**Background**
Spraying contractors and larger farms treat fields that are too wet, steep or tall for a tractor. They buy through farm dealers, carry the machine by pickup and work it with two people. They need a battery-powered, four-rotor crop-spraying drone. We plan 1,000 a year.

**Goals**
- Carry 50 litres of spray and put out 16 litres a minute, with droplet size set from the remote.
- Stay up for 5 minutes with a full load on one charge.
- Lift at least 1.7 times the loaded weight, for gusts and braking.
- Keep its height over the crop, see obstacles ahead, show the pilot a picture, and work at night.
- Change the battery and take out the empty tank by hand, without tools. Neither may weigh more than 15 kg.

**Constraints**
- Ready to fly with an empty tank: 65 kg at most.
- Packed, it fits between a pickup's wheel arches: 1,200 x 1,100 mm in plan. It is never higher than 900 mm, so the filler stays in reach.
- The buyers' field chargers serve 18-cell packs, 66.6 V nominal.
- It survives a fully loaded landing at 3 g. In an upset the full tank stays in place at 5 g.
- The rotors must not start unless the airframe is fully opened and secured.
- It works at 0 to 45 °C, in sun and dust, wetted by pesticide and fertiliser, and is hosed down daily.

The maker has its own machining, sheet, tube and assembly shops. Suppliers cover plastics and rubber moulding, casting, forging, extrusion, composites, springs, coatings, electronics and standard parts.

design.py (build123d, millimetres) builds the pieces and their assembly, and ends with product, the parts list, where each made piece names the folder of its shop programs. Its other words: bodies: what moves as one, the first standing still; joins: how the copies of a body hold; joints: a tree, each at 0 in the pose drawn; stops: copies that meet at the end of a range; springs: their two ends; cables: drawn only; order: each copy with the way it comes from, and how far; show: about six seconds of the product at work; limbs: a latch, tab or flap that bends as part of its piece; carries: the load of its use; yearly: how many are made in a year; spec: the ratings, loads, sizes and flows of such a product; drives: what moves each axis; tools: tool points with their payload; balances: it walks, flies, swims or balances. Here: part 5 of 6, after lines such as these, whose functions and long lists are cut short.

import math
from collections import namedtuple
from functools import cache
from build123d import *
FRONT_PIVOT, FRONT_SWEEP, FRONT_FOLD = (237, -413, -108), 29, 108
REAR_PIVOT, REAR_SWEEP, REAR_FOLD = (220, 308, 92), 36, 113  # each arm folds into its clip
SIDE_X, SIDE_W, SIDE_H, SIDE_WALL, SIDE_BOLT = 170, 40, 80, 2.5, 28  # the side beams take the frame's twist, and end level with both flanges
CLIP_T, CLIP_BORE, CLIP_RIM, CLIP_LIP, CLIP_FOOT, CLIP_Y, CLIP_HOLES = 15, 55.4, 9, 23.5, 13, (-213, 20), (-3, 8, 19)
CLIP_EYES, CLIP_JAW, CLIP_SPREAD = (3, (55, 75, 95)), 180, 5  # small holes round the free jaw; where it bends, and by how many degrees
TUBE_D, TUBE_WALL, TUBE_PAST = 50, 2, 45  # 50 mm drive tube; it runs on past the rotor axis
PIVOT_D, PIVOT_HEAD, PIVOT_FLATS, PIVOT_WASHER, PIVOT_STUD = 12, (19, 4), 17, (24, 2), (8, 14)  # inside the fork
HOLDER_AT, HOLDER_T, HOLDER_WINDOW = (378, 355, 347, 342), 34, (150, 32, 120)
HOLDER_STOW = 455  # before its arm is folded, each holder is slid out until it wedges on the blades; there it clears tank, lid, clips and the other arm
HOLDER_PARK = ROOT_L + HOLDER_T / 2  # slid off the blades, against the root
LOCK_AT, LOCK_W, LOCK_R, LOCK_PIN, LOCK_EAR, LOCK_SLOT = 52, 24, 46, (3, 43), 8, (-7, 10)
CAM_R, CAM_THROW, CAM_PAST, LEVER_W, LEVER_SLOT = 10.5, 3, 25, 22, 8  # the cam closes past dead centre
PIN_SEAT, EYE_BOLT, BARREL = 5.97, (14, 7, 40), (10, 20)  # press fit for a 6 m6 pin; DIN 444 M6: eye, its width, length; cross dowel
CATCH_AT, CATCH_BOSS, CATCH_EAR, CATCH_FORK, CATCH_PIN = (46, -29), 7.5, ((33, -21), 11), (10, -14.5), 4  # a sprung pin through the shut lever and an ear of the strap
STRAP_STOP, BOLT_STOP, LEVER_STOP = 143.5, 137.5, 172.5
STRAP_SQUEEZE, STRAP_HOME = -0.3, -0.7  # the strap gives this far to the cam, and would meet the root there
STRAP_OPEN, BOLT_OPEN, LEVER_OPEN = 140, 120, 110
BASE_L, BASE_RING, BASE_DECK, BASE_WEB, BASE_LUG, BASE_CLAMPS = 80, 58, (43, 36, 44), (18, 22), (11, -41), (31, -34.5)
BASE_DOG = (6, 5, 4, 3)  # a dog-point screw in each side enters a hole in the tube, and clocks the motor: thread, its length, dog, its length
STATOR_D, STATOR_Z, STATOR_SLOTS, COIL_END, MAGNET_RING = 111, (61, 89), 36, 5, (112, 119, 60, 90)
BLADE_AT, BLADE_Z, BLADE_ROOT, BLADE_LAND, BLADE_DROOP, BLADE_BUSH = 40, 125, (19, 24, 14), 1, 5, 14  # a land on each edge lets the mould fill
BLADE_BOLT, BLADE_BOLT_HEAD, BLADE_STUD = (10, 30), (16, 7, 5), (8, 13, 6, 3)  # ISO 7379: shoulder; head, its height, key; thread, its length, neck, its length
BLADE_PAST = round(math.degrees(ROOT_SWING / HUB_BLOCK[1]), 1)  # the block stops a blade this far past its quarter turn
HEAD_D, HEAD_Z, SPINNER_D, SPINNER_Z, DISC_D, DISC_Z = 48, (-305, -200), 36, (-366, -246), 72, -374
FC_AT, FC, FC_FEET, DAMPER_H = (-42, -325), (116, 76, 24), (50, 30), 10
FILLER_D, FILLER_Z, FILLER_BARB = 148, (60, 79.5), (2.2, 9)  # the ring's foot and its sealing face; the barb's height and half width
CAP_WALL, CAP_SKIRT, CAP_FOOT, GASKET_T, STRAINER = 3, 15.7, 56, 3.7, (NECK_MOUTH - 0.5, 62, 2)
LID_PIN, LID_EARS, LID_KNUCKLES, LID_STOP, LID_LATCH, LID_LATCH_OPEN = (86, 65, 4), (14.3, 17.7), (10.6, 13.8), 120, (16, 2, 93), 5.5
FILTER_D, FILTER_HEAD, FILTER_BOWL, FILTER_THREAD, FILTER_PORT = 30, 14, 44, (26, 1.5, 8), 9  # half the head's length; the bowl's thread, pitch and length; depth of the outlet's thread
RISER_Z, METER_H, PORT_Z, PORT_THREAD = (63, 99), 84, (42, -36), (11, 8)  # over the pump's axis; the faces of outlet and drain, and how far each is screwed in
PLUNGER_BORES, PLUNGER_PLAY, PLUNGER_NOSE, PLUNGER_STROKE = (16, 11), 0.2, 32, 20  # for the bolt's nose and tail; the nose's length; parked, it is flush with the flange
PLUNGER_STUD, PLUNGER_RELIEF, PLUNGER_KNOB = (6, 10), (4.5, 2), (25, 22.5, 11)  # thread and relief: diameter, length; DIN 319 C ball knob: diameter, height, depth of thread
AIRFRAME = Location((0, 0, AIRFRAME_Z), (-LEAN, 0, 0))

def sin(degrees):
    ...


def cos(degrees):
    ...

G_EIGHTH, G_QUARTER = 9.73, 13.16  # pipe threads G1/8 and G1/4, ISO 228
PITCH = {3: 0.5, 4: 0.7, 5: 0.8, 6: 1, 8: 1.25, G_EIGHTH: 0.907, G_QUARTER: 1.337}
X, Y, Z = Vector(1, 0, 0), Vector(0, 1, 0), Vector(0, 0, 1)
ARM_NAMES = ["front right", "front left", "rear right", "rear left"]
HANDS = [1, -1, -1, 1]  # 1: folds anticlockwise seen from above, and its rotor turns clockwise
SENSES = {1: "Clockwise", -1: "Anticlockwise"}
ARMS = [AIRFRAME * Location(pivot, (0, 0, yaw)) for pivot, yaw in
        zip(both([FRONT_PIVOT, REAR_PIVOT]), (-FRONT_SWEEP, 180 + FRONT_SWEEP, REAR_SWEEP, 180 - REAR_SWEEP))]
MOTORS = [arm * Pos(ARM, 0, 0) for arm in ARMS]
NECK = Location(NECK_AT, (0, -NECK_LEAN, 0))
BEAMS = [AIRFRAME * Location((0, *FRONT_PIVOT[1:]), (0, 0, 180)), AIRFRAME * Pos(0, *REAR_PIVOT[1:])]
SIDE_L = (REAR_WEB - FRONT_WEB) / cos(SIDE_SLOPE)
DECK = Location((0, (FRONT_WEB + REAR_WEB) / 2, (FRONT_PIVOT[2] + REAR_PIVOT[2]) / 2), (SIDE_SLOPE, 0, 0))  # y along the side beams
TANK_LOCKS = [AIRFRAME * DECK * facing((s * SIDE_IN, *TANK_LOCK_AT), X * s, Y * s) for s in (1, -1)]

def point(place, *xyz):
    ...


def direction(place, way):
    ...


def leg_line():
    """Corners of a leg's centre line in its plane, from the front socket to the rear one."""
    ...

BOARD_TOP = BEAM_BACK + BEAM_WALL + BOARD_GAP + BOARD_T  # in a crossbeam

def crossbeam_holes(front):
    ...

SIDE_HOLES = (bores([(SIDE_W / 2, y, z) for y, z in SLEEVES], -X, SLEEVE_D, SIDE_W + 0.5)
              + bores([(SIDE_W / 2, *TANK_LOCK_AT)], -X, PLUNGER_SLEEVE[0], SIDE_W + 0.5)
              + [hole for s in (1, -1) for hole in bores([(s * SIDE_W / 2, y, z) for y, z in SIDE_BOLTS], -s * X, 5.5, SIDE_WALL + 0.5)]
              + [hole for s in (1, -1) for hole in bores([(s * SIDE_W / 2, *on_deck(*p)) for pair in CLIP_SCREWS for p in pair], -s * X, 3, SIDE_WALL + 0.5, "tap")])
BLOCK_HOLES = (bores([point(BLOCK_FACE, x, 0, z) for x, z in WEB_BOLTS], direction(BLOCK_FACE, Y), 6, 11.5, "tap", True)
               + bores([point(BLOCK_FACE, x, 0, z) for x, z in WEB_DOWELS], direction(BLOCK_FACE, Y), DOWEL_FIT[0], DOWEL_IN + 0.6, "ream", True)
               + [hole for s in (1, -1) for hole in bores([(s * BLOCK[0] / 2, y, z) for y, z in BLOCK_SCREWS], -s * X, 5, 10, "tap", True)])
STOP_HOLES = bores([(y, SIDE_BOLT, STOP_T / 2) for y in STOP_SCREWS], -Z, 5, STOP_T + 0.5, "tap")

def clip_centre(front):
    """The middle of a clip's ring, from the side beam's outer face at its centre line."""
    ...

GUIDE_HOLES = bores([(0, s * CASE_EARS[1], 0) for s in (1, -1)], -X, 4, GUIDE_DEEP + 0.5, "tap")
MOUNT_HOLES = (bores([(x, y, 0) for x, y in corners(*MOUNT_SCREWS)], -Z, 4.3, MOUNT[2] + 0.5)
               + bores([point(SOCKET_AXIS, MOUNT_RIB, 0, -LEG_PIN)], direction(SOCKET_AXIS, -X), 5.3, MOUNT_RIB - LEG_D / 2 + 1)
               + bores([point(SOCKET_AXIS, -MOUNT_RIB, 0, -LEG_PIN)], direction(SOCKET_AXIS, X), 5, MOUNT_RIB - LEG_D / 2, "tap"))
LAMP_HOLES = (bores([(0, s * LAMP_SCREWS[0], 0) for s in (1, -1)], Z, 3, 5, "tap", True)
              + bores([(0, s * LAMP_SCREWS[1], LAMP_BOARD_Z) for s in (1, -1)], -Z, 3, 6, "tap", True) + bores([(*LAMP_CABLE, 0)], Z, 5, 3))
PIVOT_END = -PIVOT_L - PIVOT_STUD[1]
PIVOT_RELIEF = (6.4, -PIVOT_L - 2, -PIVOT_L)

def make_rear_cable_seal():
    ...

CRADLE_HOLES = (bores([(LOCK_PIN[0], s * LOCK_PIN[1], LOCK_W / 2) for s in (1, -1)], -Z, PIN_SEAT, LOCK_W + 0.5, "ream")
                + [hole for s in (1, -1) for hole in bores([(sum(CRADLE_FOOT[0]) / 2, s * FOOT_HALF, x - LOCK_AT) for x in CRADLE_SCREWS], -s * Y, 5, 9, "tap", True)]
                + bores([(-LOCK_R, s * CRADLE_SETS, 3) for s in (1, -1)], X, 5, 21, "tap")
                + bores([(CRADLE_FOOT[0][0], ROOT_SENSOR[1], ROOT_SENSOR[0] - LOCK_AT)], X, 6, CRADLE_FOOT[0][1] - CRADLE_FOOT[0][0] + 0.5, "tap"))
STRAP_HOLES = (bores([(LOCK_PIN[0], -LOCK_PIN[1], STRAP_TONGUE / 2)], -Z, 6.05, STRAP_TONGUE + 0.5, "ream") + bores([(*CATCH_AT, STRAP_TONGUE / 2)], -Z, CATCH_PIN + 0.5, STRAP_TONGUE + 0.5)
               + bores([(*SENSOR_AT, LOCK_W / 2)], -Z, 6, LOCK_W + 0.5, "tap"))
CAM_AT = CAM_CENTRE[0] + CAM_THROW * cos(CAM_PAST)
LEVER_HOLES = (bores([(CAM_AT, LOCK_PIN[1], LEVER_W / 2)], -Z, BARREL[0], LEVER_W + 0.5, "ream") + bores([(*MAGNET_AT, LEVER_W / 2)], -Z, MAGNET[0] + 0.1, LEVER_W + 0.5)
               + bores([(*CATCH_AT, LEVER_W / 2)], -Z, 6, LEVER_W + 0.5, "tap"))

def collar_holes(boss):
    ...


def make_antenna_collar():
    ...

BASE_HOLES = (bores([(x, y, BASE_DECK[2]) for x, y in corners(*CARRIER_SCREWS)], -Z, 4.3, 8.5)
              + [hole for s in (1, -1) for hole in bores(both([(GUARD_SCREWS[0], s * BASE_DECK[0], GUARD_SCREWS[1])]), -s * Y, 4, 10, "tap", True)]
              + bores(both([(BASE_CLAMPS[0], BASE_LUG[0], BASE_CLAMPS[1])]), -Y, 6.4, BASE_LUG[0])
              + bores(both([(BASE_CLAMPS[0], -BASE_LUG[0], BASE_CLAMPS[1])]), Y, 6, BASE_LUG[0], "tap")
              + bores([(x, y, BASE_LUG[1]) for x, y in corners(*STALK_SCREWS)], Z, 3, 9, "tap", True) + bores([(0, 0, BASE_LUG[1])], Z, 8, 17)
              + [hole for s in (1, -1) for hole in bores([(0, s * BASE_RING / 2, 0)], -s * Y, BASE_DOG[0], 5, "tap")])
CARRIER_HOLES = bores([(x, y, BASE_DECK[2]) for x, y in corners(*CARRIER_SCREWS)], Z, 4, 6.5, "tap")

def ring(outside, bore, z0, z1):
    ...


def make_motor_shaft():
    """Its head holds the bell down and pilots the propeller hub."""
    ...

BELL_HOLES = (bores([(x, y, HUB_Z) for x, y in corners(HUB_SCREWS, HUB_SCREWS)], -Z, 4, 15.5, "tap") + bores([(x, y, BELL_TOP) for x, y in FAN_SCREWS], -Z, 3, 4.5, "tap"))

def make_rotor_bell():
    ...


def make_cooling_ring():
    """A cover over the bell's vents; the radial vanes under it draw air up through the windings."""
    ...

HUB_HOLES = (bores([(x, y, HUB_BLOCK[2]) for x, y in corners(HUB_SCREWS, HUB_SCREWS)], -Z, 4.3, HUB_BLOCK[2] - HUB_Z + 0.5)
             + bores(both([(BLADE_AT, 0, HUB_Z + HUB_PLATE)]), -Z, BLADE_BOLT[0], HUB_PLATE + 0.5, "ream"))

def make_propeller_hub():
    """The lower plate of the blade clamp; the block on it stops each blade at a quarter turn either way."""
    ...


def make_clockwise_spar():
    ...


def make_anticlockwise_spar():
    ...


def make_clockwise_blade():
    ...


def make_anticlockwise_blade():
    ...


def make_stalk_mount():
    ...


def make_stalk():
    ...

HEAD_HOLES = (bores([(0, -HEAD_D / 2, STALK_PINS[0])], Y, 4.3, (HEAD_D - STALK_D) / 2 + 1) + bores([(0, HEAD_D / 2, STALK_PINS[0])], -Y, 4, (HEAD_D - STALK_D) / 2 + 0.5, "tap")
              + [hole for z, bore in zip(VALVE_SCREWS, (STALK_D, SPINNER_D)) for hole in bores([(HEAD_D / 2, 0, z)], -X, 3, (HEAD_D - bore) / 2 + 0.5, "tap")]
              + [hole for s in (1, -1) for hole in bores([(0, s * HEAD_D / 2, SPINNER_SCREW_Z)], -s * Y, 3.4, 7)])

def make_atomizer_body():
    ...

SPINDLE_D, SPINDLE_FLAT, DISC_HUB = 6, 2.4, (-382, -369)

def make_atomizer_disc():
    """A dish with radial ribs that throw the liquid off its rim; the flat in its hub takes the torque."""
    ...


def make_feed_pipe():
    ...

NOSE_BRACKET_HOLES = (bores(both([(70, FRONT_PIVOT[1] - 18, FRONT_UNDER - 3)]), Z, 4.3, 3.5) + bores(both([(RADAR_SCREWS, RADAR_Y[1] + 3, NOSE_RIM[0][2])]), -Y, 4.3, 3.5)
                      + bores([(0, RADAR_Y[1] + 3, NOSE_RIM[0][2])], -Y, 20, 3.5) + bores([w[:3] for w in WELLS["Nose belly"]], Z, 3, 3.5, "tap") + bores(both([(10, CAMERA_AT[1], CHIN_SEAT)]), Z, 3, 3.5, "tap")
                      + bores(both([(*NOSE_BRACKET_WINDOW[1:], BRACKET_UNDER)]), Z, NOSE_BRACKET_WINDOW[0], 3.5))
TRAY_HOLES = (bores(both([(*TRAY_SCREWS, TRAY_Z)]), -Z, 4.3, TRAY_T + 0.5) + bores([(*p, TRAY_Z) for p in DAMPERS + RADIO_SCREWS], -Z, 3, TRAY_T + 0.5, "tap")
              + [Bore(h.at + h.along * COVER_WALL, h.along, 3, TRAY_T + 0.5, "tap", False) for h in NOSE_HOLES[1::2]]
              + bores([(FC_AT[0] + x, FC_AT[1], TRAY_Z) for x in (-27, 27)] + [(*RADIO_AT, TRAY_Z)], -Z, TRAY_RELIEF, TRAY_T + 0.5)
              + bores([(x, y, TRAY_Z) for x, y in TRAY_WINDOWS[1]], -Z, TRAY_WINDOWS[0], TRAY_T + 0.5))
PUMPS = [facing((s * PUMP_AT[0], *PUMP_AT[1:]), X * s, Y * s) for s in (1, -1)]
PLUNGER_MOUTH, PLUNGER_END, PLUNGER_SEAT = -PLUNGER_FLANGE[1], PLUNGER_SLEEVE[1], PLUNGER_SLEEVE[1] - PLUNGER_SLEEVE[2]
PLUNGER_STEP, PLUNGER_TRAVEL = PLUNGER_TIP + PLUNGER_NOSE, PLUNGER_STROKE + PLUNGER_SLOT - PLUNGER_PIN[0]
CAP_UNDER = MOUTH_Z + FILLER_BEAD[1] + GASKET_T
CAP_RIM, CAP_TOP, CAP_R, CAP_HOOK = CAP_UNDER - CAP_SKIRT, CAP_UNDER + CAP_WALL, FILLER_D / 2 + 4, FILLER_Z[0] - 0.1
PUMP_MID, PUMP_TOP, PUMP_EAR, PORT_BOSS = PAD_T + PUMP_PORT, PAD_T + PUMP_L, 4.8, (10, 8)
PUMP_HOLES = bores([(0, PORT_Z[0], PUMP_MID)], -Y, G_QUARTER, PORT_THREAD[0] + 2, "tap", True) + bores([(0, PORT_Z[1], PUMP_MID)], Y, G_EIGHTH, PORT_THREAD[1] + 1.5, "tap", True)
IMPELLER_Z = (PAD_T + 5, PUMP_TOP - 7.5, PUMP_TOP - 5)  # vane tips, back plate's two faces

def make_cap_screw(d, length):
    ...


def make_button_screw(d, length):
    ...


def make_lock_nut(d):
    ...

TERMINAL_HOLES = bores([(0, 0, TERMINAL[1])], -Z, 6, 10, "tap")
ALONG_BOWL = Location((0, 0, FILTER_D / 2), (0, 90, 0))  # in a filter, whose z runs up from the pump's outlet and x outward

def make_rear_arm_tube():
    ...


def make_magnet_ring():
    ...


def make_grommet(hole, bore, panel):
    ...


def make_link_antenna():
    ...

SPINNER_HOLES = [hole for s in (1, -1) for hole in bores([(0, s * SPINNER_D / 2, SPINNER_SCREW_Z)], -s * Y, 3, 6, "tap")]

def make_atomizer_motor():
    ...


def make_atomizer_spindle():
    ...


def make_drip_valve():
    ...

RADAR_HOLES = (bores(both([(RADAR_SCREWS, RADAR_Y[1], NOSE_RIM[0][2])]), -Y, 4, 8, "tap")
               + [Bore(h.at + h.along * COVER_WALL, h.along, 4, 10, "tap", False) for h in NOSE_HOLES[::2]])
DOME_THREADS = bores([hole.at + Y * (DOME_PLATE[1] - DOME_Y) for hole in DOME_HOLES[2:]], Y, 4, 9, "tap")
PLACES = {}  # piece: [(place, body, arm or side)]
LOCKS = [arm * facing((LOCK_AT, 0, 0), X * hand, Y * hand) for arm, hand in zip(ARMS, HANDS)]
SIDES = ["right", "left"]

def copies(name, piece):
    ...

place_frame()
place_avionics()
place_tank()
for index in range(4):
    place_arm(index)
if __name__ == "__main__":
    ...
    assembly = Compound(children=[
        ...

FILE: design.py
        *copies("Motor shaft", make_motor_shaft()),  # Motor shaft
        *copies("Rotor bell", make_rotor_bell()),  # Rotor bell
        *copies("Magnet ring", make_magnet_ring()),  # Magnet ring
        *copies("Cooling ring", make_cooling_ring()),  # Cooling ring
        *copies("Propeller hub", make_propeller_hub()),  # Propeller hub
        *copies("Clockwise spar", make_clockwise_spar()),  # Clockwise spar
        *copies("Clockwise blade", make_clockwise_blade()),  # Clockwise blade
        *copies("Blade bush", ring(BLADE_BUSH + 0.05, BLADE_BOLT[0] + 0.05, -BLADE_ROOT[2] / 2, BLADE_ROOT[2] / 2)),  # Blade bush
        *copies("Anticlockwise spar", make_anticlockwise_spar()),  # Anticlockwise spar
        *copies("Anticlockwise blade", make_anticlockwise_blade()),  # Anticlockwise blade
        *copies("Rear arm tube", make_rear_arm_tube()),  # Rear arm tube
        *copies("Rear cable seal", make_rear_cable_seal()),  # Rear cable seal
        *copies("Antenna collar", make_antenna_collar()),  # Antenna collar
        *copies("Collar screw", make_cap_screw(3, 12)),  # Collar screw
        *copies("Link antenna", make_link_antenna()),  # Link antenna
        *copies("Lead grommet", make_grommet(8, 5.5, -BASE_LUG[1] - TUBE_D / 2 + TUBE_WALL + 0.6)),  # Lead grommet
        *copies("Stalk mount screw", make_cap_screw(3, 30)),  # Stalk mount screw
        *copies("Stalk bolt", make_button_screw(4, 40)),  # Stalk bolt
        *copies("Stalk nut", make_lock_nut(4)),  # Stalk nut
        *copies("Atomizer pin", make_button_screw(4, 45)),  # Atomizer pin
        *copies("Valve screw", make_button_screw(3, 8)),  # Valve screw
        *copies("Atomizer motor screw", make_button_screw(3, 10)),  # Atomizer motor screw
        *copies("Stalk mount", make_stalk_mount()),  # Stalk mount
        *copies("Stalk", make_stalk()),  # Stalk
        *copies("Atomizer body", make_atomizer_body()),  # Atomizer body

        *copies("Atomizer motor", make_atomizer_motor()),  # Atomizer motor
        *copies("Drip valve", make_drip_valve()),  # Drip valve
        *copies("Feed pipe", make_feed_pipe()),  # Feed pipe
        *copies("Atomizer spindle", make_atomizer_spindle()),  # Atomizer spindle
        *copies("Atomizer disc", make_atomizer_disc()),  # Atomizer disc
        *copies("Disc screw", make_button_screw(3, 8)),  # Disc screw
    ])


# ================================================================ The product

def named(name, tag=None):
    return [f"{name}-{k}" for k, (_, _, own) in enumerate(PLACES[name], 1) if tag in (None, own)]


def one(name, tag=None):
    return named(name, tag)[0]


def numbers(vector, digits=3):
    return [round(v, digits) + 0.0 for v in vector]


def thread(start, end, d, male=False, pitch=None):
    return {"male": male, "d": d, "pitch": pitch or PITCH[d], "from": numbers(start), "to": numbers(end)}


def threads(holes):
    return [thread(h.at, h.at + h.along * h.depth, h.d) for h in holes if h.kind == "tap"]


def made(material, finish, holes=()):
    return {"material": material, "finish": finish, **({"threads": threads(holes)} if holes else {})}


def bought(name, finish, grams, material=None, screwed=(), **more):
    return {"bought": name, "finish": finish, "grams": grams, **({"material": material} if material else {}), **({"threads": screwed} if screwed else {}), **more}


PIVOT_THREAD = thread((0, 0, PIVOT_RELIEF[1]), (0, 0, PIVOT_END), PIVOT_STUD[0], True)
PLUNGER_THREAD = thread((0, 0, PLUNGER_END + PLUNGER_RELIEF[1]), (0, 0, PLUNGER_END + PLUNGER_STUD[1]), PLUNGER_STUD[0], True)
MADE = {
    "Front crossbeam": made("aluminium 6061-T6", "black anodised", crossbeam_holes(True)),
    "Rear crossbeam": made("aluminium 6061-T6", "black anodised", crossbeam_holes(False)),
    "Side beam": made("aluminium 6061-T6", "black anodised", SIDE_HOLES),
    "Corner block": made("aluminium 6061-T6", "black anodised", BLOCK_HOLES),
    "Meter pad": made("HDPE", "#ececea plastic"),
    "Lower arm clip": made("acetal (POM)", "black plastic"),
    "Upper arm clip": made("acetal (POM)", "black plastic"),
    "Battery cradle": made("aluminium 5052-H32", "black anodised"),
    "Leg": made("aluminium 6061-T6", "black anodised"),
    "Leg mount": made("aluminium A380", "black paint", MOUNT_HOLES),
    "Tee half": made("PA6-GF30", "black plastic"),
    "Tee mirror half": made("PA6-GF30", "black plastic"),
    "Front crossbar": made("aluminium 6061-T6", "black anodised"),
    "Rear crossbar": made("aluminium 6061-T6", "black anodised"),
    "Belly radar bracket": made("aluminium 5052-H32", "black anodised"),
    "Lamp housing": made("aluminium A380", "black paint", LAMP_HOLES),
    "Lamp lens": made("PC", "clear"),
    "Lamp board": made("FR4", "#4a4c62 plastic"),
    "Lamp yoke": made("aluminium 5052-H32", "black anodised"),
    "Arm root": made("aluminium 6061-T6", "black anodised"),
    "Pivot bolt": made("stainless steel 420", "stainless steel") | {"threads": [PIVOT_THREAD]},
    "Front cable seal": made("rubber EPDM", "black rubber"),
    "Lock cradle": made("aluminium 6061-T6", "black anodised", CRADLE_HOLES),
    "Lock strap": made("aluminium 6061-T6", "black anodised", STRAP_HOLES),
    "Lock lever": made("aluminium 6061-T6", "black anodised", LEVER_HOLES),
    "Wear band": made("aluminium 6063-T6", "black anodised", collar_holes(False)),
    "Antenna collar": made("aluminium 6063-T6", "black anodised", collar_holes(True)),
    "Blade holder": made("foam", "#232326 plastic"),
    "Motor base": made("aluminium 6061-T6", "black anodised", BASE_HOLES),
    "Stator carrier": made("aluminium 6061-T6", "aluminium", CARRIER_HOLES),
    "Bearing spacer": made("aluminium 6061-T6", "aluminium"),
    "Bearing cover": made("aluminium 6061-T6", "aluminium"),
    "Motor shaft": made("alloy steel 42CrMo4", "steel"),
    "Rotor bell": made("aluminium A380", "#c4c4ca paint", BELL_HOLES),
    "Cooling ring": made("PA6-GF30", "#b4b4ba plastic"),
    "Propeller hub": made("aluminium 6061-T6", "aluminium", HUB_HOLES),
    "Propeller plate": made("aluminium 6061-T6", "aluminium"),
    "Clockwise blade": made("PA6-GF30", "#2c2c30 plastic"),
    "Anticlockwise blade": made("PA6-GF30", "#2c2c30 plastic"),
    "Left guard": made("foam", "#8e8d8c plastic"),
    "Right guard": made("foam", "#8e8d8c plastic"),
    "Controller tray": made("PA6-GF30", "black plastic"),
    "Controller sink": made("aluminium 6063-T6", "aluminium"),
    "Controller lens": made("PC", "#d8d8dc plastic"),
    "Tube clamp": made("PA6-GF30", "black plastic"),
    "Stalk mount": made("PA6-GF30", "#55534f plastic"),
    "Stalk": made("aluminium 6061-T6", "black anodised"),
    "Atomizer body": made("aluminium 6061-T6", "black anodised", HEAD_HOLES),
    "Atomizer disc": made("acetal (POM)", "black plastic"),
    "Feed pipe": made("stainless steel 316", "blackened steel"),
    "Nose cover": made("ASA", "#0c9a34 plastic"),
    "Nose belly": made("ASA", "black plastic"),
    "Tail cover": made("ASA", "#0c9a34 plastic"),
    "Tail belly": made("ASA", "black plastic"),
    "Nose bracket": made("aluminium 5052-H32", "black anodised", NOSE_BRACKET_HOLES),
    "Camera yoke": made("aluminium 5052-H32", "black anodised"),
    "Avionics tray": made("aluminium 5052-H32", "aluminium", TRAY_HOLES),
    "Front board": made("FR4", "green plastic"),
    "Power board": made("FR4", "black plastic"),
    "Tank": made("HDPE", "#ececea plastic"),
    "Tank cap": made("PP-GF30", "black plastic"),
    "Cap gasket": made("foam", "black rubber"),
    "Strainer": made("PP", "white plastic"),
    "Tank pad": made("HDPE", "#ececea plastic"),
    "Pump housing": made("PP-GF30", "black plastic", PUMP_HOLES),
    "Impeller": made("PP-GF30", "black plastic"),
    "Tank stop": made("aluminium 6061-T6", "black anodised", STOP_HOLES),
    "Rear cable seal": made("rubber EPDM", "black rubber"),
    "Nose keel": made("ASA", "black plastic"),
    "Filler ring": made("HDPE", "black plastic"),
    "Inner spacer": made("aluminium 6061-T6", "aluminium"),
    "Front board case": made("PC-ABS V0", "black plastic"),
    "Power board case": made("PC-ABS V0", "black plastic"),
    "Terminal boot": made("rubber EPDM", "black rubber"),
    "Clockwise spar": made("PA6-GF30", "#2c2c30 plastic"),
    "Anticlockwise spar": made("PA6-GF30", "#2c2c30 plastic"),
    "Battery guide": made("acetal (POM)", "black plastic", GUIDE_HOLES),
    "Tank bolt": made("aluminium 6061-T6", "black anodised") | {"threads": [PLUNGER_THREAD]},
    "Tank bolt sleeve": made("aluminium 6061-T6", "black anodised"),
    "Tank bolt spring": made("stainless steel 304", "stainless steel"),
}
FASTENERS = {
    "ISO10511 M4": ["Tee nut", "Radar bracket nut", "Camera nut", "Stalk nut"],
    "ISO7040 M5": ["Cradle nut", "Lamp nut"],
    "ISO7040 M8": ["Pivot nut", "Blade nut"],
    "ISO4762 M3x12": ["Band screw", "Collar screw"],
    "ISO4762 M3x30": ["Stalk mount screw"],
    "ISO4762 M4x10": ["Mount screw", "Socket screw"],
    "ISO4762 M4x14": ["Carrier screw"],
    "ISO4762 M4x40": ["Propeller screw"],
    "ISO4762 M4x55": ["Camera bolt"],
    "ISO4762 M6x16": ["Web screw"],
    "ISO4762 M5x45": ["Leg screw"],
    "ISO4762 M6x22": ["Base screw"],
    "ISO7380 M3x10": ["Atomizer motor screw", "Ring screw"],
    "ISO7380 M3x16": ["Clip screw"],
    "ISO7380 M3x6": ["Lamp board screw", "Lamp yoke screw", "Chin screw", "Nose screw", "Camera yoke screw", "Avionics screw"],
    "ISO7380 M3x8": ["Impeller screw", "Valve screw", "Disc screw"],
    "ISO7380 M4x10": ["Belly radar screw", "Forward radar screw"],
    "ISO7380 M4x16": ["Tee screw"],
    "ISO7380 M4x25": ["Guard screw"],
    "ISO7380 M4x35": ["Radar bracket bolt"],
    "ISO7380 M4x40": ["Stalk bolt"],
    "ISO7380 M4x45": ["Tee pin", "Atomizer pin"],
    "ISO7380 M4x8": ["Cover screw", "Nose bracket screw", "Tray screw", "Case screw"],
    "ISO7380 M4x20": ["Guide screw"],
    "ISO7380 M6x12": ["Terminal screw"],
    "ISO7380 M5x12": ["Lock screw", "Side screw"],
    "ISO7380 M5x45": ["Stop screw"],
    "ISO7380 M5x50": ["Cradle bolt"],
    "ISO7380 M5x40": ["Lamp bolt"],
    "ISO7089 M5": ["Side washer"], "ISO7089 M8": ["Blade nut washer"], "ISO7089 M10": ["Blade spring washer"],
    "ISO2338 8x14": ["Corner dowel"], "ISO2338 3x10": ["Tank bolt pin"], "MAGNET 6x4": ["Root magnet"],
    "TAPPING 3.9x9.5": ["Meter screw"],
    "TAPPING 2.9x13": ["Sink screw"],
    "TAPPING 3.9x13": ["Hub screw"],
    "TAPPING 3.9x22": ["Clamp screw"],
    "TAPPING 3.9x45": ["Pump screw"],
    "ISO4026 M5x16": ["Play screw"], "ISO2338 6x24": ["Lock pin"], "ISO2338 4x36": ["Lid pin"], "MAGNET 6x10": ["Arm magnet"], "ORING 26x2": ["Pad seal"], "ORING 40x2": ["Pump seal"],
    "BEARING 6003": ["Bearing inner ring", "Bearing outer ring"],  # 2RS, C3
}
MOTOR = "frameless outrunner motor 111 x 28, 50 rpm/V, 66 V, 3.6 kW, 85 A, 150 A peak"
SPINNER = "sealed brushless atomizer motor 36 x 120 with driver, 66 V 500 W, 14000 rpm"
PUMP_MOTOR = "sealed brushless pump motor 50 x 48 with driver and shaft seal, 66 V 120 W"
CATCH = "index plunger M6 with a sprung 4 mm pin, 4 mm stroke and a knob, stainless"
LINE_FILTER = "line strainer G1/4, 10 L/min, 6 bar, with a screw-off bowl, an FKM O-ring and a 50 mesh stainless screen"
BOWL_THREAD = [point(ALONG_BOWL, 0, 0, FILTER_HEAD + z) for z in (0, FILTER_THREAD[2])]
POTTING = "soft polyurethane potting compound, 60 Shore A, flame-retardant, poured"
BOUGHT = {
    "Front arm tube": bought("carbon fibre tube 50 x 46 x 880, drilled for pivot, leads and motor", "#2b2b2e plastic", 410, "carbon fibre"),
    "Rear arm tube": bought("carbon fibre tube 50 x 46 x 880, drilled for atomizer and antenna", "#2b2b2e plastic", 410, "carbon fibre"),
    "Stator": bought(MOTOR, "copper", 1280), "Magnet ring": bought(MOTOR, "steel", 285),
    "Controller board": bought("field-oriented speed controller board, 18S, 85 A, 150 A peak, CAN with PWM as its backup, potted", "green plastic", 190),
    "Controller grommet": bought("rubber grommet 20 x 17, 2 mm panel", "black rubber", 1, "rubber EPDM"),
    "Hose grommet": bought("rubber grommet 14 x 11, 5 mm panel", "black rubber", 1, "rubber EPDM"),
    "Flange grommet": bought("rubber grommet 14 x 11, 5 mm panel", "black rubber", 1, "rubber EPDM"),
    "Harness grommet": bought("rubber grommet 22 x 19, 5 mm panel", "black rubber", 2, "rubber EPDM"),
    "Belly grommet": bought("rubber grommet 22 x 19, 2.5 mm panel", "black rubber", 1.5, "rubber EPDM"),
    "Tank seat": bought("rubber strip 20 x 5 x 300, 60 Shore A", "black rubber", 35, "rubber EPDM"),
    "Tank bolt knob": bought("ball knob DIN 319 C25, M6, black", "black plastic", 10.8, "phenolic plastic", [thread((0, 0, 0), (0, 0, PLUNGER_KNOB[2]), PLUNGER_STUD[0])]),  # set with threadlocker
    "Lamp grommet": bought("rubber grommet 5 x 3.2, 2.5 mm panel", "black rubber", 0.2, "rubber EPDM"),
    "Lead grommet": bought("long rubber grommet 8 x 5.5 x 19", "black rubber", 0.7, "rubber EPDM"),
    "Crush sleeve": bought("spacer tube 7 x 5.2 x 40, A2", "stainless steel", 5, "stainless steel 304"),
    "Guard sleeve": bought("flanged spacer sleeve 6 x 4.2 x 17, flange 9", "black plastic", 0.4, "PA6"),
    "Web washer": bought("small washer ISO 7092, 6.4 x 11 x 1.6, 300 HV", "zinc steel", 0.8, "steel"),
    "Dog screw": bought("dog-point set screw ISO 4028 M6 x 8, A2", "stainless steel", 1, "stainless steel 304", [thread((0, 0, 0), (0, 0, -BASE_DOG[1]), BASE_DOG[0], True)]),
    "Lock pad": bought("polyurethane spring strip 13 x 4 x 24, 90 Shore A", "black rubber", 1.5, "TPU"),
    "Catch sleeve": bought(CATCH, "stainless steel", 4, "stainless steel 303", [thread((0, 0, 0), (0, 0, (CATCH_FORK[0] - LEVER_W) / 2), 6, True)]),
    "Catch pin": bought(CATCH, "black plastic", 3, "stainless steel 303"),
    "Pivot nut washer": bought("thick washer 8.4 x 16 x 4, A4", "stainless steel", 4.7, "stainless steel 316"),
    "Filter head": bought(LINE_FILTER, "black plastic", 20, "PP-GF30", [thread((0, 0, 0), (0, 0, -PORT_THREAD[0]), G_QUARTER, True), thread((0, 0, FILTER_D), (0, 0, FILTER_D - FILTER_PORT), G_QUARTER),
                                                                         thread(*BOWL_THREAD, FILTER_THREAD[0], pitch=FILTER_THREAD[1])]),
    "Filter bowl": bought(LINE_FILTER, "black plastic", 16, "PP-GF30", [thread(*BOWL_THREAD, FILTER_THREAD[0], True, FILTER_THREAD[1])]),
    "Meter strap": bought("two-hole pipe strap 22 x 12 x 1, A4", "stainless steel", 8, "stainless steel 316"),
    "Mould plug": bought("spin-weld plug 6 mm, polyethylene", "#b8b8b6 plastic", 0.2, "HDPE"),
    "Front board potting": bought(POTTING, "black rubber", 85, "polyurethane rubber"),
    "Power board potting": bought(POTTING, "black rubber", 120, "polyurethane rubber"),
    "Terminal": bought("solder-in power element 18 x 18 x 12, M6, 300 A, tinned brass", "tin", 28, "brass C360", threads(TERMINAL_HOLES)),
    "Fuse holder": bought("upright board fuse holder 5 x 20, IP67, 16 A, with screw cap and a ceramic time-lag fuse, 150 V DC, breaking 1500 A", "black plastic", 6),
    "Motor plug": bought("keyed two-pole plug and socket, sealed, 80 V, 110 A, 160 A peak", "black plastic", 35),
    "Hose clip": bought("P-clip for a 10 mm hose, M5, A2", "stainless steel", 4, "stainless steel 304"),
    "Navigation lamp": bought("LED navigation lamp 12 V 1 W, sealed", "#b9b2ae plastic", 16),
    "Circlip": bought("shaft circlip DIN 471 17 x 1", "blackened steel", 1, "spring steel", flexible=True),
    "Blade bolt": bought("shoulder screw 10 x 30, M8, ISO 7379, A4-80", "stainless steel", 33, "stainless steel 316", [thread((0, 0, -BLADE_STUD[3]), (0, 0, -BLADE_STUD[1]), BLADE_STUD[0], True)]),
    "Blade spring": bought("disc spring DIN 2093 B, 20 x 10.2 x 0.8, stainless", "stainless steel", 1.5, "stainless spring steel 301", flexible=True),
    **dict.fromkeys(("Blade putty", "Lower bell putty", "Upper bell putty"), bought("balancing compound: tungsten-filled epoxy resin, 0 to 2 g as the balancing machine asks", "#3c3c40 plastic", 0.5, "epoxy resin")),
    "Blade bush": bought("knurled bronze bush 10 x 14 x 14", "bronze", 9, "phosphor bronze"),
    "Lower blade washer": bought("PTFE friction washer 10.2 x 34 x 1", "#3a3a3c plastic", 1, "PTFE"),
    "Upper blade washer": bought("PTFE friction washer 10.2 x 34 x 1", "#3a3a3c plastic", 1, "PTFE"),
    "Pivot washer": bought("acetal thrust washer 12.2 x 24 x 2", "black plastic", 1, "acetal (POM)"),
    "Eye bolt": bought("eye bolt DIN 444 M6 x 40, A2", "stainless steel", 14, "stainless steel 304", [thread((EYE_BOLT[2] - 18, 0, 0), (EYE_BOLT[2], 0, 0), 6, True)]),
    "Barrel nut": bought("cross dowel barrel nut M6, 10 x 20, A2", "stainless steel", 11, "stainless steel 304", [thread((-5, 0, 0), (5, 0, 0), 6)]),
    **dict.fromkeys(("Arm sensor", "Root sensor"), bought("reed switch M6, normally open, with lead", "black plastic", 4, screwed=[thread((0, 0, 0), (0, 0, -6), 6, True)])),
    "Link antenna": bought("2.4 GHz rod antenna 185 mm, M8 stud", "black plastic", 22, screwed=[thread((0, 0, 0), (0, 0, 9), 8, True)]),
    "Satellite antenna": bought("helical RTK antenna 28 x 60, M12 stud", "#2a2c2c plastic", 26, screwed=[thread((0, 0, 0), (0, 0, -10), 12, True, 1)]),
    "Antenna nut": bought("panel nut M12 x 1", "brass", 2, screwed=[thread((0, 0, 0), (0, 0, 3), 12, pitch=1)]),
    "Atomizer motor": bought(SPINNER, "black paint", 380, screwed=threads(SPINNER_HOLES)),
    "Atomizer spindle": bought(SPINNER, "stainless steel", 11, screwed=[thread((0, 0, DISC_HUB[0] + 2), (0, 0, DISC_HUB[0] + 10), 3)]),
    "Drip valve": bought("anti-drip check valve, 10 mm hose to 8 mm compression fitting, with foot", "black plastic", 28),
    "Pump motor": bought(PUMP_MOTOR, "black paint", 260),
    "Pump spindle": bought(PUMP_MOTOR, "stainless steel", 9, screwed=[thread((0, 0, IMPELLER_Z[1] - 8), (0, 0, IMPELLER_Z[1]), 3)]),
    "Drain plug": bought("screw plug G1/8 with its seal, polypropylene", "black plastic", 3, "PP", [thread((0, 0, 0), (0, 0, -PORT_THREAD[1]), G_EIGHTH, True)]),
    "Riser": bought("pipe nipple G1/4 x 36, polypropylene, sealed with PTFE tape", "white plastic", 3, "PP",
                    [thread((0, 0, z), (0, 0, z + length), G_QUARTER, True) for z, length in zip(RISER_Z, (FILTER_PORT + 2, -PORT_THREAD[0] - 2))]),
    "Flow meter": bought("flow meter 0.5 to 12 L/min with shut-off valve, 12 V, G1/4 union nut to 10 mm push-in", "black plastic", 95, screwed=[thread((0, 0, 0), (0, 0, PORT_THREAD[0] + 2), G_QUARTER)]),
    "Payload hub": bought("sealed payload hub, 66 V 12 A, CAN, with hydrostatic level gauge, for two pumps and two flow meters", "black plastic", 110),
    "Vent": bought("duckbill vent valve 8 mm, with a 20 mm flange", "black rubber", 1, "silicone"),
    "Forward radar": bought("forward obstacle radar 77 GHz, 12 V 6 W, IP67", "#3c3c40 plastic", 320, screwed=threads(RADAR_HOLES)),
    "Belly radar": bought("rotating terrain radar 24 GHz, 12 V 10 W, IP67", "black plastic", 520, screwed=threads(DOME_THREADS)),
    "Camera": bought("pilot camera 1080p with coaxial video output, 12 V 2 W, IP67", "black plastic", 70),
    "Flight controller": bought("flight controller with two inertial units, barometer, RTK receiver, two CAN ports, a serial port and PWM outputs, 12 to 80 V 8 W", "aluminium", 260),
    "Radio": bought("data and video radio 2.4 GHz, serial, 12 V 6 W", "black paint", 110),
    "Damper": bought("rubber buffer mount 10 x 10 M3, stud and tapped hole", "black rubber", 3, screwed=[thread((0, 0, 0), (0, 0, -5), 3, True), thread((0, 0, DAMPER_H), (0, 0, DAMPER_H - 5), 3)]),
    "Battery": bought("flight battery 18S 66.6 V 30 Ah, 600 A for 10 s, with management board on CAN, thermistors, precharge, electronic switch and two latches", "#c9cfbb plastic", 13500),
    "Battery socket": bought("battery socket 80 V 350 A, 700 A for 10 s, with two 16 x 4 copper tabs and a signal lead", "black plastic", 260),
}
pieces = {name: {"folder": name.lower().replace(" ", "_"), **entry} for name, entry in MADE.items()}
pieces |= {name: {"bought": size} for size, names in FASTENERS.items() for name in names} | BOUGHT
# Screws in liquid or spray are stainless, the rest zinc-plated; every machine screw without a lock nut is set with medium threadlocker.
WETTED = ["Lid pin", "Tank bolt pin", "Blade nut", "Blade nut washer", "Blade spring washer", "Meter screw", "Pivot nut", "Impeller screw", "Pump screw", "Hub screw", "Disc screw", "Valve screw", "Atomizer motor screw", "Atomizer pin", "Stalk bolt", "Stalk nut", "Stalk mount screw"]
for screw in (name for size, names in FASTENERS.items() if size.startswith(("ISO", "TAPPING")) for name in names):
    pieces[screw] |= {"material": "stainless steel 316", "finish": "stainless steel"} if screw in WETTED else {"finish": "zinc steel"}

bodies = {"frame": []}
for piece_name, entries in PLACES.items():
    for copy, (_, body_name, _) in zip(named(piece_name), entries):
        bodies.setdefault(body_name, []).append(copy)


def fit(name, way=Z, travel=60, tag=None, only=slice(None), **more):
    """Steps that bring a piece's copies in from that side of their own; copies that come the same way share a step."""
    ways = {}
    for copy, (place, _, own) in [entry for entry in zip(named(name), PLACES[name]) if tag in (None, entry[1][2])][only]:
        ways.setdefault(tuple(numbers(direction(place, way).normalized(), 5)), []).append(copy)
    return [{"put": names, "from": list(side), "travel": travel, **more} for side, names in ways.items()]


def group(name, steps, way, travel):
    """Built aside, then brought in as one."""
    return [{"group": name, "steps": steps}, {"put": [f"@{name}"], "from": numbers(way, 5), "travel": travel}]


def slide_in(name, *moves):
    """Straight moves in the airframe, from the piece's place outward."""
    return [{"put": named(name), "path": [numbers(direction(AIRFRAME, move)) for move in moves]}]


def first(name, tag=None):
    return [{"put": named(name, tag)[:1]}]


def arm_order(i):
    tag, hand = ARM_NAMES[i], HANDS[i]
    out, up, fold = (direction(ARMS[i], way) for way in (X, Z, Y * hand))
    bring = lambda name, way=Z, travel=60, **more: fit(name, way, travel, tag, **more)
    bearing = lambda k: [{"put": [named("Bearing outer ring", tag)[k], named("Bearing inner ring", tag)[k]], "from": numbers(-up, 5), "travel": 60}]
    rotor = first("Rotor bell", tag) + bring("Magnet ring", -Z) + bring("Motor shaft", Z, 70) + bring("Cooling ring") + bring("Ring screw")
    rotor += [{"put": named(name, tag), "in_place": "poured"} for name in ("Upper bell putty", "Lower bell putty")]  # on the two-plane balancing machine
    motor = (first("Stator carrier", tag) + bearing(1) + bring("Bearing spacer", -Z) + bring("Inner spacer", -Z) + bearing(0) + bring("Stator") + group(f"{tag} bell", rotor, up, 70)
             + bring("Circlip", -Z, 20) + bring("Bearing cover", -Z) + bring("Motor base", -Z) + bring("Carrier screw", Z, 90))
    sink = first("Controller sink", tag) + bring("Controller board", -Z)
    controller = first("Controller tray", tag) + bring("Controller grommet") + group(f"{tag} sink", sink, up, 40) + bring("Sink screw") + bring("Controller lens")
    arm = first("Front arm tube" if i < 2 else "Rear arm tube", tag)
    if i >= 2:
        arm += bring("Antenna collar", Z, 340) + bring("Collar screw") + bring("Link antenna", -Z)
    arm += (group(f"{tag} motor", motor, out, 120) + bring("Dog screw") + bring("Base screw") + bring("Tube clamp") + group(f"{tag} controller", controller, up, 60) + bring("Clamp screw")
            + bring("Left guard", Y, 110) + bring("Navigation lamp", X) + bring("Right guard", -Y, 110) + bring("Guard sleeve") + bring("Guard screw"))
    if i >= 2:
        spinner = [{"put": [one("Atomizer motor", tag), one("Atomizer spindle", tag)], "from": numbers(-up, 5), "travel": 80}]
        atomizer = (first("Atomizer body", tag) + spinner + bring("Atomizer motor screw") + bring("Drip valve", X) + bring("Valve screw") + bring("Feed pipe", -Z, 130)
                    + bring("Atomizer disc", -Z) + bring("Disc screw") + bring("Stalk") + bring("Atomizer pin"))
        arm += bring("Lead grommet", -Z) + bring("Stalk mount", -Z) + bring("Stalk mount screw") + group(f"{tag} atomizer", atomizer, -up, 70) + bring("Stalk bolt") + bring("Stalk nut")
    propeller = first("Propeller hub", tag) + bring("Lower blade washer")
    for k in range(2)[::hand]:
        bushed = [{"put": named(f"{SENSES[hand]} spar", tag)[k:k + 1]}] + bring(f"{SENSES[hand]} blade", only=slice(k, k + 1)) + bring("Blade bush", only=slice(k, k + 1))
        bushed += [{"put": named("Blade putty", tag)[k:k + 1], "in_place": "poured"}]  # on the moment balance, against the master of its class
        propeller += group(f"{tag} blade {k + 1} bushed", bushed, up, 60)
    # The nuts are locked on the bench and need no setting; to change a pair of blades, the propeller comes off by its four screws.
    propeller += bring("Upper blade washer") + bring("Propeller plate") + bring("Blade spring washer") + bring("Blade spring") + bring("Blade bolt") + bring("Blade nut washer", Z, 20) + bring("Blade nut", Z, 20)
    arm += (group(f"{tag} propeller", propeller, up, 60) + bring("Propeller screw") + bring("Blade holder", -Z * hand, 440)
            + bring("Wear band", -Z, 380) + bring("Band screw") + bring("Arm root", -X, 110) + bring("Root magnet", Z, 20) + bring("Front cable seal" if i < 2 else "Rear cable seal", -Z * hand, 30) + bring("Pivot washer", Z, 20))
    strap = first("Lock strap", tag) + bring("Lock pad", -X, 20) + bring("Arm sensor")
    catch = [{"put": [one("Catch sleeve", tag), one("Catch pin", tag)], "from": numbers(-out, 5), "travel": 14}]
    latch = first("Lock lever", tag) + bring("Arm magnet", -Z, 20) + bring("Barrel nut") + bring("Eye bolt", -X)
    return (bring("Lock cradle", -X) + bring("Lock screw") + bring("Play screw") + bring("Root sensor", Z, 20) + group(f"{tag} arm built", arm, fold, 120)
            + bring("Pivot bolt", Z, 100) + bring("Pivot nut washer", Z, 16) + bring("Pivot nut", Z, 16) + group(f"{tag} strap with sensor", strap, fold, 60) + bring("Lock pin", Z * hand, only=slice(1, 2))
            + [{"group": f"{tag} latch", "steps": latch}, {"put": [f"@{tag} latch"], "path": [numbers(move) for move in (fold * 2.5, up * 9, fold * 7 + up * 12, up * 100)]}] + bring("Lock pin", Z * hand, only=slice(0, 1)) + catch)


def tank_order():
    steps = first("Tank") + fit("Mould plug", Z, 20) + fit("Filler ring") + fit("Tank pad") + fit("Meter pad") + fit("Pad seal") + fit("Payload hub") + fit("Hub screw")
    for side, pump in zip(SIDES, PUMPS):
        bring = lambda name, way=Z, travel=60: fit(name, way, travel, side)
        drive = [{"put": [one("Pump motor", side), one("Pump spindle", side)]}] + bring("Pump seal", -Z, 40) + bring("Impeller", -Z) + bring("Impeller screw")
        line_filter = [{"put": [one("Filter head", side), one("Filter bowl", side)], "from": [0, 0, 1], "travel": 30}]
        wet_end = first("Pump housing", side) + bring("Drain plug") + line_filter + bring("Riser", Z, 30) + bring("Flow meter", Z, 30)
        steps += (group(f"{side} pump with filter and meter", wet_end, direction(pump, Z), 110) + group(f"{side} pump drive", drive, direction(pump, Z), 60) + bring("Pump screw")
                  + bring("Meter strap") + bring("Meter screw"))
    return steps + fit("Strainer", Z, 90) + group("cap with gasket", first("Tank cap") + fit("Cap gasket", -Z) + fit("Vent"), direction(NECK, Z), 60) + fit("Lid pin", -Z)


def side_beam_order(side):
    lock = first("Tank bolt sleeve", side) + fit("Tank bolt spring", -Z, 60, side) + fit("Tank bolt", -Z, 70, side) + fit("Tank bolt pin", -Z, 20, side)
    return (first("Side beam", side) + fit("Corner block", -Y, 60, side) + [step for name in ("Side washer", "Side screw", "Corner dowel") for step in fit(name, Z, 20, side)]
            + group(f"{side} tank lock", lock, direction(TANK_LOCKS[SIDES.index(side)], -Z), 70) + fit("Tank bolt knob", Z, 20, side))


def crossbeam_order(name):
    return first(f"{name} crossbeam") + fit("Flange grommet", Z, 20, name)


def board_order(name, *parts):
    """The board goes into its case and is potted there."""
    board = first(name) + [step for part in parts for step in fit(part)]
    way = direction(PLACES[name][0][0], Z)
    potted = first(f"{name} case") + (group(f"{name} with terminals", board, way, 30) if parts else fit(name, Z, 30)) + [{"put": named(f"{name} potting"), "in_place": "poured"}]
    return group(f"{name} potted", potted, way, 80)


AIR_UP = direction(AIRFRAME, Z)
nose_unit = (first("Nose bracket") + fit("Forward radar", -Y) + fit("Forward radar screw") + fit("Camera yoke", -Z) + fit("Camera yoke screw")
             + fit("Camera", -Z) + fit("Camera bolt") + fit("Camera nut"))
order = (crossbeam_order("Front")
         + [step for side in SIDES for step in group(f"{side} side beam with blocks", side_beam_order(side), direction(AIRFRAME, Y), 60)]
         + group("rear crossbeam with grommets", crossbeam_order("Rear"), direction(AIRFRAME, Y), 80)
         + fit("Web washer") + fit("Web screw") + fit("Crush sleeve") + fit("Tank stop", Y) + fit("Stop screw") + fit("Battery cradle", -Z, 100) + fit("Cradle bolt") + fit("Hose clip", Z, 20) + fit("Cradle nut", Z, 20) + fit("Lower arm clip", X) + fit("Upper arm clip", X) + fit("Clip screw")
         + fit("Tank seat") + fit("Hose grommet", Z, 20) + fit("Harness grommet", Z, 20) + board_order("Front board") + fit("Case screw") + fit("Motor plug")
         + board_order("Power board", "Terminal", "Fuse holder") + fit("Battery guide", -X, 30) + fit("Guide screw") + fit("Battery socket", Z, 80) + fit("Socket screw") + fit("Terminal screw") + fit("Terminal boot")
         + fit("Avionics tray") + fit("Tray screw") + fit("Damper") + fit("Flight controller") + fit("Radio") + fit("Avionics screw")
         + group("nose sensors", nose_unit, -AIR_UP, 80) + fit("Nose bracket screw")
         + [step for index in range(4) for step in arm_order(index)]
         + fit("Leg mount", -Z) + fit("Mount screw") + fit("Leg", leg_line()[1] - leg_line()[0], 80) + fit("Leg screw") + fit("Front crossbar", -Y) + fit("Rear crossbar", Y)
         + fit("Tee half", Y) + fit("Tee mirror half", -Y) + fit("Tee pin") + fit("Tee screw") + fit("Tee nut", Z, 20)
         + group("belly radar on its bracket", first("Belly radar") + fit("Belly radar bracket") + fit("Belly radar screw"), -Y, 160) + fit("Radar bracket bolt") + fit("Radar bracket nut", Z, 20))

for index in range(2):
    this = slice(index, index + 1)
    lamp_steps = ([{"put": named("Lamp housing")[this]}] + fit("Lamp grommet", -Z, only=this) + fit("Lamp yoke", -Z, only=this) + fit("Lamp yoke screw", only=slice(2 * index, 2 * index + 2)) + fit("Lamp board", only=this)
                  + fit("Lamp board screw", only=slice(2 * index, 2 * index + 2)) + fit("Lamp lens", only=this))
    order += group(f"{SIDES[index]} floodlight", lamp_steps, -Y, 80)
# The covers go on last, so each comes off with its own screws.
order += (fit("Lamp bolt") + fit("Lamp nut", Z, 20) + slide_in("Nose keel", (0, 0, -50), (0, 42, 0), (0, 0, -22), (0, 190, 0)) + fit("Cover screw", Z, 100, "Nose keel") + fit("Belly grommet", Z, 20)
          + slide_in("Nose belly", (0, 0, -55), (0, -200, 0)) + fit("Chin screw", Z, 105) + fit("Tail belly", -Z, 120) + fit("Cover screw", tag="Tail belly")
          + fit("Nose cover", Z, 260) + fit("Cover screw", tag="Nose cover") + fit("Nose screw", Z, 12)
          + group("tail cover with antennas", first("Tail cover") + fit("Satellite antenna") + fit("Antenna nut"), AIR_UP, 120) + fit("Cover screw", Z, 90, "Tail cover"))
# The tank goes in from above and then forward, its pumps under the nose, and down between its stops; with both bolts parked and one plug and two hoses pulled, it comes out by hand.
bolts_parked = {copy: numbers(direction(lock, Z * PLUNGER_STROKE)) for side, lock in zip(SIDES, TANK_LOCKS) for copy in bodies[f"{side} tank bolt"]}
order += ([{"group": "tank unit", "steps": tank_order()}, {"put": ["@tank unit"], "path": [[0, 0, 40], [0, 34, 0], [0, 0, 160], [0, 16, 32], [0, 0, 410]], "aside": bolts_parked}]
          + fit("Battery", Z, 330))

joins = [[a, b, how] for a, b, how in [("Filler ring-1", "Tank-1", "weld"), ("Cap gasket-1", "Tank cap-1", "press"), ("Strainer-1", "Filler ring-1", "rests"), ("Lid pin-1", "Filler ring-1", "press"), ("Vent-1", "Tank cap-1", "snap"),
                                       ("Battery-1", "Battery socket-1", "snap"), ("Battery-1", "Battery cradle-1", "rests")]]
joins += [[pad, "Tank-1", "weld"] for pad in named("Tank pad") + named("Meter pad") + named("Mould plug")] + [["Tank-1", seat, "rests"] for seat in named("Tank seat")]
joins += [[seat, beam, "glue"] for seat, beam in zip(named("Tank seat"), named("Side beam"))]
joins += [[block, one("Side beam", side), "glue"] for side in SIDES for block in named("Corner block", side)]
joins += [[sleeve, beam, "glue"] for sleeve, beam in zip(named("Tank bolt sleeve"), named("Side beam"))]  # epoxy, which also seals the beam
joins += [[pin, bolt, "press"] for pin, bolt in zip(named("Tank bolt pin"), named("Tank bolt"))]
joins += [[dowel, named("Corner block")[k // 2], "press"] for k, dowel in enumerate(named("Corner dowel"))]
joins += [[lens, housing, "glue"] for lens, housing in zip(named("Lamp lens"), named("Lamp housing"))]
joins += [[grommet, housing, "snap"] for grommet, housing in zip(named("Lamp grommet"), named("Lamp housing"))] + [[grommet, "Rear crossbeam-1", "snap"] for grommet in named("Hose grommet")]
joins += [[grommet, f"{name} crossbeam-1", "snap"] for name in ("Front", "Rear") for grommet in named("Flange grommet", name)]
joins += [[grommet, "Front crossbeam-1", "snap"] for grommet in named("Harness grommet")] + [["Belly grommet-1", "Nose keel-1", "snap"]]
joins += [[f"{name} potting-1", f"{name}{part}-1", "glue"] for name in ("Front board", "Power board") for part in ("", " case")]
joins += [[terminal, "Power board-1", "solder"] for terminal in named("Terminal")] + [[boot, "Power board potting-1", "glue"] for boot in named("Terminal boot")]
joins += [[holder, "Power board-1", "solder"] for holder in named("Fuse holder")]
joints, stops, drives, limbs, springs, unlocked, stowed = [], [], [], [], [], [], []


def hinge(name, on, moves, place, at=(0, 0, 0), way=Z, **more):
    joints.append({"name": name, "type": "hinge", "on": on, "moves": moves, "at": numbers(point(place, *at)), "axis": numbers(direction(place, way), 6), **more})


def limb(name, piece, k, box, at, way, degrees):
    place = PLACES[piece][k][0]
    limbs.append({"name": name, "of": named(piece)[k], "box": [numbers(corner) for corner in box], "at": numbers(point(place, *at)), "axis": numbers(direction(place, way), 6), "range": [0, degrees]})


for index, tag in enumerate(ARM_NAMES):
    hand, own = HANDS[index], lambda name: one(name, tag)
    tube, blades, spars = own("Front arm tube" if index < 2 else "Rear arm tube"), named(f"{SENSES[hand]} blade", tag), named(f"{SENSES[hand]} spar", tag)
    joins += [[own(a), own(b), how] for a, b, how in [
        ("Arm magnet", "Lock lever", "glue"), ("Root magnet", "Arm root", "glue"), ("Lock pad", "Lock strap", "glue"), ("Stator", "Stator carrier", "glue"), ("Magnet ring", "Rotor bell", "glue"), ("Motor shaft", "Rotor bell", "press"), ("Circlip", "Motor shaft", "snap"),
        ("Controller board", "Controller sink", "glue"), ("Controller lens", "Controller tray", "glue"), ("Controller grommet", "Controller tray", "snap"), ("Navigation lamp", "Left guard", "glue")]]
    joins += [[own(name), tube, how] for name, how in [("Arm root", "glue"), ("Front cable seal" if index < 2 else "Rear cable seal", "press"), ("Wear band", "clamp"), ("Motor base", "clamp")]]
    joins += [[half, tube, "clamp"] for half in named("Tube clamp", tag)] + [[bush, piece, "press"] for bush, piece in zip(named("Blade bush", tag), spars)]
    joins += [[putty, piece, "glue"] for putty, piece in zip(named("Blade putty", tag) + [own("Lower bell putty"), own("Upper bell putty")], blades + [own("Rotor bell")] * 2)]
    joins += [[piece, inside, "overmould"] for piece, inside in zip(blades, spars)]
    joins += [[copy, own(seat), "press"] for name, seat in [("Lock pin", "Lock cradle"), ("Bearing outer ring", "Stator carrier"), ("Bearing inner ring", "Motor shaft")] for copy in named(name, tag)]
    lever, bolt, strap = ({f"{tag} {name}": angle} for name, angle in (("lever", LEVER_OPEN), ("eye bolt", BOLT_OPEN), ("strap", STRAP_OPEN)))
    catch, clip = {f"{tag} catch": CATCH_PIN}, "Lower arm clip" if index < 2 else "Upper arm clip"
    unlocked.append(catch | lever | bolt | strap | {f"{tag} clip": CLIP_SPREAD})
    # Open, lever, eye bolt and strap swing freely in the hand; shut, the cam past its dead centre holds all three, and the catch the lever
    joints.append({"name": f"{tag} catch", "type": "slide", "on": f"{tag} lever", "moves": f"{tag} catch", "at": numbers(point(LOCKS[index], *CATCH_AT, 0)),
                   "axis": numbers(direction(ARMS[index], -X), 6), "range": [0, CATCH_PIN], "holds_by": [own("Catch sleeve"), own("Catch pin")]})
    hinge(f"{tag} eye bolt", "frame", f"{tag} eye bolt", LOCKS[index], (*LOCK_PIN, 0), range=[0, BOLT_STOP], after=catch | lever, holds_by="hand")
    hinge(f"{tag} lever", f"{tag} eye bolt", f"{tag} lever", LOCKS[index], (CAM_AT, LOCK_PIN[1], 0), range=[0, LEVER_STOP], after=catch | {f"{tag} strap": STRAP_SQUEEZE}, holds_by="hand")
    hinge(f"{tag} strap", "frame", f"{tag} strap", LOCKS[index], (LOCK_PIN[0], -LOCK_PIN[1], 0), -Z, range=[STRAP_HOME, STRAP_STOP], after=catch | lever | bolt, holds_by="hand")
    (x, y), way, r = clip_centre(index < 2), -1 if index < 2 else 1, (CLIP_BORE + CLIP_RIM) / 2
    root = Vector(x + r * cos(CLIP_JAW), y + way * r * sin(CLIP_JAW))
    limb(f"{tag} clip", clip, index % 2, [(x - 2 * r, min(root.Y, y + way * 2 * r), -CLIP_T), (x + 2 * r, max(root.Y, y + way * 2 * r), CLIP_T)], root, Z * way, CLIP_SPREAD)
    # On its way out, the holder's window turns the blade whose trailing edge lies outward onto its stop.
    stowed.append({f"{tag} blade {2 if hand > 0 else 1}": -BLADE_PAST, f"{tag} holder": HOLDER_AT[index] - HOLDER_STOW})
    before = {} if index < 2 else {**stowed[index - 2], **unlocked[index - 2], f"{ARM_NAMES[index - 2]} fold": FRONT_FOLD}
    hinge(f"{tag} fold", "frame", f"{tag} arm", ARMS[index], way=Z * hand, range=[0, FRONT_FOLD if index < 2 else REAR_FOLD], after=before | stowed[index] | unlocked[index],
          holds_by=[own("Lock strap"), own("Arm root")])
    stops += [{"joint": f"{tag} {name}", "at": angle, "between": [own(a), own(b)]} for name, angle, a, b in
              [("eye bolt", BOLT_STOP, "Eye bolt", "Lock cradle"), ("lever", LEVER_STOP, "Lock lever", "Lock strap"), ("strap", STRAP_STOP, "Lock strap", "Lock cradle"), ("fold", 0, "Arm root", "Lock cradle"),
               ("strap", STRAP_HOME, "Lock strap", "Arm root"), ("catch", CATCH_PIN, "Catch pin", "Catch sleeve")]]
    stops.append({"joint": f"{tag} fold", "at": joints[-1]["range"][1], "between": [own("Wear band"), named(clip)[index % 2]]})
    parked = {f"{tag} holder": HOLDER_AT[index] - HOLDER_PARK}
    joints.append({"name": f"{tag} holder", "type": "slide", "on": f"{tag} arm", "moves": f"{tag} holder", "at": numbers(point(ARMS[index], HOLDER_AT[index], 0, 0)),
                   "axis": numbers(direction(ARMS[index], -X), 6), "range": [HOLDER_AT[index] - HOLDER_STOW, *parked.values()], "holds_by": [own("Blade holder"), tube]})
    stops.append({"joint": f"{tag} holder", "at": HOLDER_AT[index] - HOLDER_PARK, "between": [own("Blade holder"), own("Arm root")]})
    hinge(f"{tag} rotor", f"{tag} arm", f"{tag} rotor", MOTORS[index], (0, 0, STATOR_Z[0]), Z * -hand, after=parked)
    for k, s in enumerate((1, -1)):
        hinge(f"{tag} blade {k + 1}", f"{tag} rotor", f"{tag} blade {k + 1}", MOTORS[index], (0, s * BLADE_AT, BLADE_Z), Z * -s, range=[-BLADE_PAST, 180], after=parked,
              holds_by=[named("Upper blade washer", tag)[k], blades[k]])
    # 0.19 N m an ampere: loaded hover takes 14.3 N m at 2010 rpm for 255 N; 27.5 N m at 2800 rpm gives 495 N.
    drives.append({"joint": f"{tag} rotor", "by": [own("Stator"), own("Magnet ring")], "rated": 16, "peak": 28, "speed": 16800, "brake": False})
for index in (2, 3):
    tag = ARM_NAMES[index]
    joins += [[one("Antenna collar", tag), one("Rear arm tube", tag), "clamp"], [one("Feed pipe", tag), one("Drip valve", tag), "crimp"],
              [one("Lead grommet", tag), one("Rear arm tube", tag), "snap"]]
    hinge(f"{tag} atomizer", f"{tag} arm", f"{tag} disc", MOTORS[index], (0, 0, SPINNER_Z[0]), -Z)
    drives.append({"joint": f"{tag} atomizer", "by": [one("Atomizer motor", tag), one("Atomizer spindle", tag)], "rated": 0.3, "peak": 0.6, "speed": 84000, "brake": False})
limb("lid latch", "Tank cap", 0, [(-LID_LATCH[2] - 1, -LID_LATCH[0] - 1, CAP_FOOT - 1), (-FILLER_D / 2, LID_LATCH[0] + 1, CAP_UNDER - 2)], (-CAP_R - LID_LATCH[1] / 2, 0, CAP_UNDER - 2), Y, LID_LATCH_OPEN)
hinge("lid", "frame", "lid", NECK, (LID_PIN[0], 0, LID_PIN[1]), Y, range=[0, LID_STOP], after={"lid latch": LID_LATCH_OPEN}, holds_by=["Tank cap-1", "Filler ring-1"])
stops.append({"joint": "lid", "at": LID_STOP, "between": ["Tank cap-1", "Filler ring-1"]})
for side, pump in zip(SIDES, PUMPS):
    hinge(f"{side} pump", "frame", f"{side} impeller", pump, (0, 0, PUMP_TOP), -Z)
    hinge(f"{side} filter bowl", "frame", f"{side} bowl", pump, (0, PORT_Z[0] + FILTER_D / 2, PUMP_MID + FILTER_HEAD), type="screw", pitch=FILTER_THREAD[1],
          range=[0, 360 * FILTER_THREAD[2] / FILTER_THREAD[1]], comes_out=True)
    drives.append({"joint": f"{side} pump", "by": [one("Pump motor", side), one("Pump spindle", side)], "rated": 0.1, "peak": 0.25, "speed": 60000, "brake": False})
for side, lock in zip(SIDES, TANK_LOCKS):
    name, sleeve = f"{side} tank bolt", one("Tank bolt sleeve", side)
    hinge(name, "frame", name, lock, (0, 0, PLUNGER_STEP), type="slide", range=[0, PLUNGER_TRAVEL])
    stops += [{"joint": name, "at": at, "between": [one(piece, side), sleeve]} for at, piece in ((0, "Tank bolt knob"), (PLUNGER_TRAVEL, "Tank bolt pin"))]
    springs.append({"copy": one("Tank bolt spring", side), "from": [name, numbers(point(lock, 0, 0, PLUNGER_STEP))], "to": ["frame", numbers(point(lock, 0, 0, PLUNGER_SEAT))]})


def cable(d, *legs, finish="black rubber"):
    """Each leg is a body, a place, and points of the cable's way in that place."""
    way = [(body, point(place, *p)) for body, place, points in legs for p in points]
    runs = [b - a for (_, a), (_, b) in zip(way, way[1:])]
    heads = [head.normalized() for head in (runs[0], *(a + b for a, b in zip(runs, runs[1:])), runs[-1])]
    return {"d": d, "finish": finish, "through": [[body, numbers(p, 1), numbers(head)] for (body, p), head in zip(way, heads)]}


def plug(x, z, heights=(12, 20)):
    """Up from a socket on a crossbeam's board."""
    return [(x, BOARD_TOP + up, z) for up in heights]


def bow(start, heading, *turns):
    """Points of a way that lies in a crossbeam. Each turn: radius, degrees to the left and the height at its end; with no degrees, a straight of that length."""
    points = [Vector(start)]
    for size, degrees, z in turns:
        count = max(math.ceil(abs(degrees) / 30), round(size / 25) * (not degrees), 1)
        step, rise = degrees / count, (z - points[-1].Z) / count
        chord = 2 * size * sin(abs(step) / 2) if degrees else size / count
        for _ in range(count):
            points.append(points[-1] + Vector(chord * cos(heading + step / 2), chord * sin(heading + step / 2), rise))
            heading += step
    return [tuple(p) for p in points]


def in_beam(front, side, points):
    """side: 1 on the aircraft's right."""
    return "frame", BEAMS[not front], [(x * (-side if front else side), y, z) for x, y, z in points]


def forward(side, x, z):
    """Through a side beam from tail to nose."""
    return "frame", AIRFRAME * DECK, [(side * (SIDE_X + x), y * (SIDE_L / 2 - 22), z) for y in (1, 0.8, -0.8, -1)]


def sided(side, place, points):
    return "frame", place, [(side * x, y, z) for x, y, z in points]
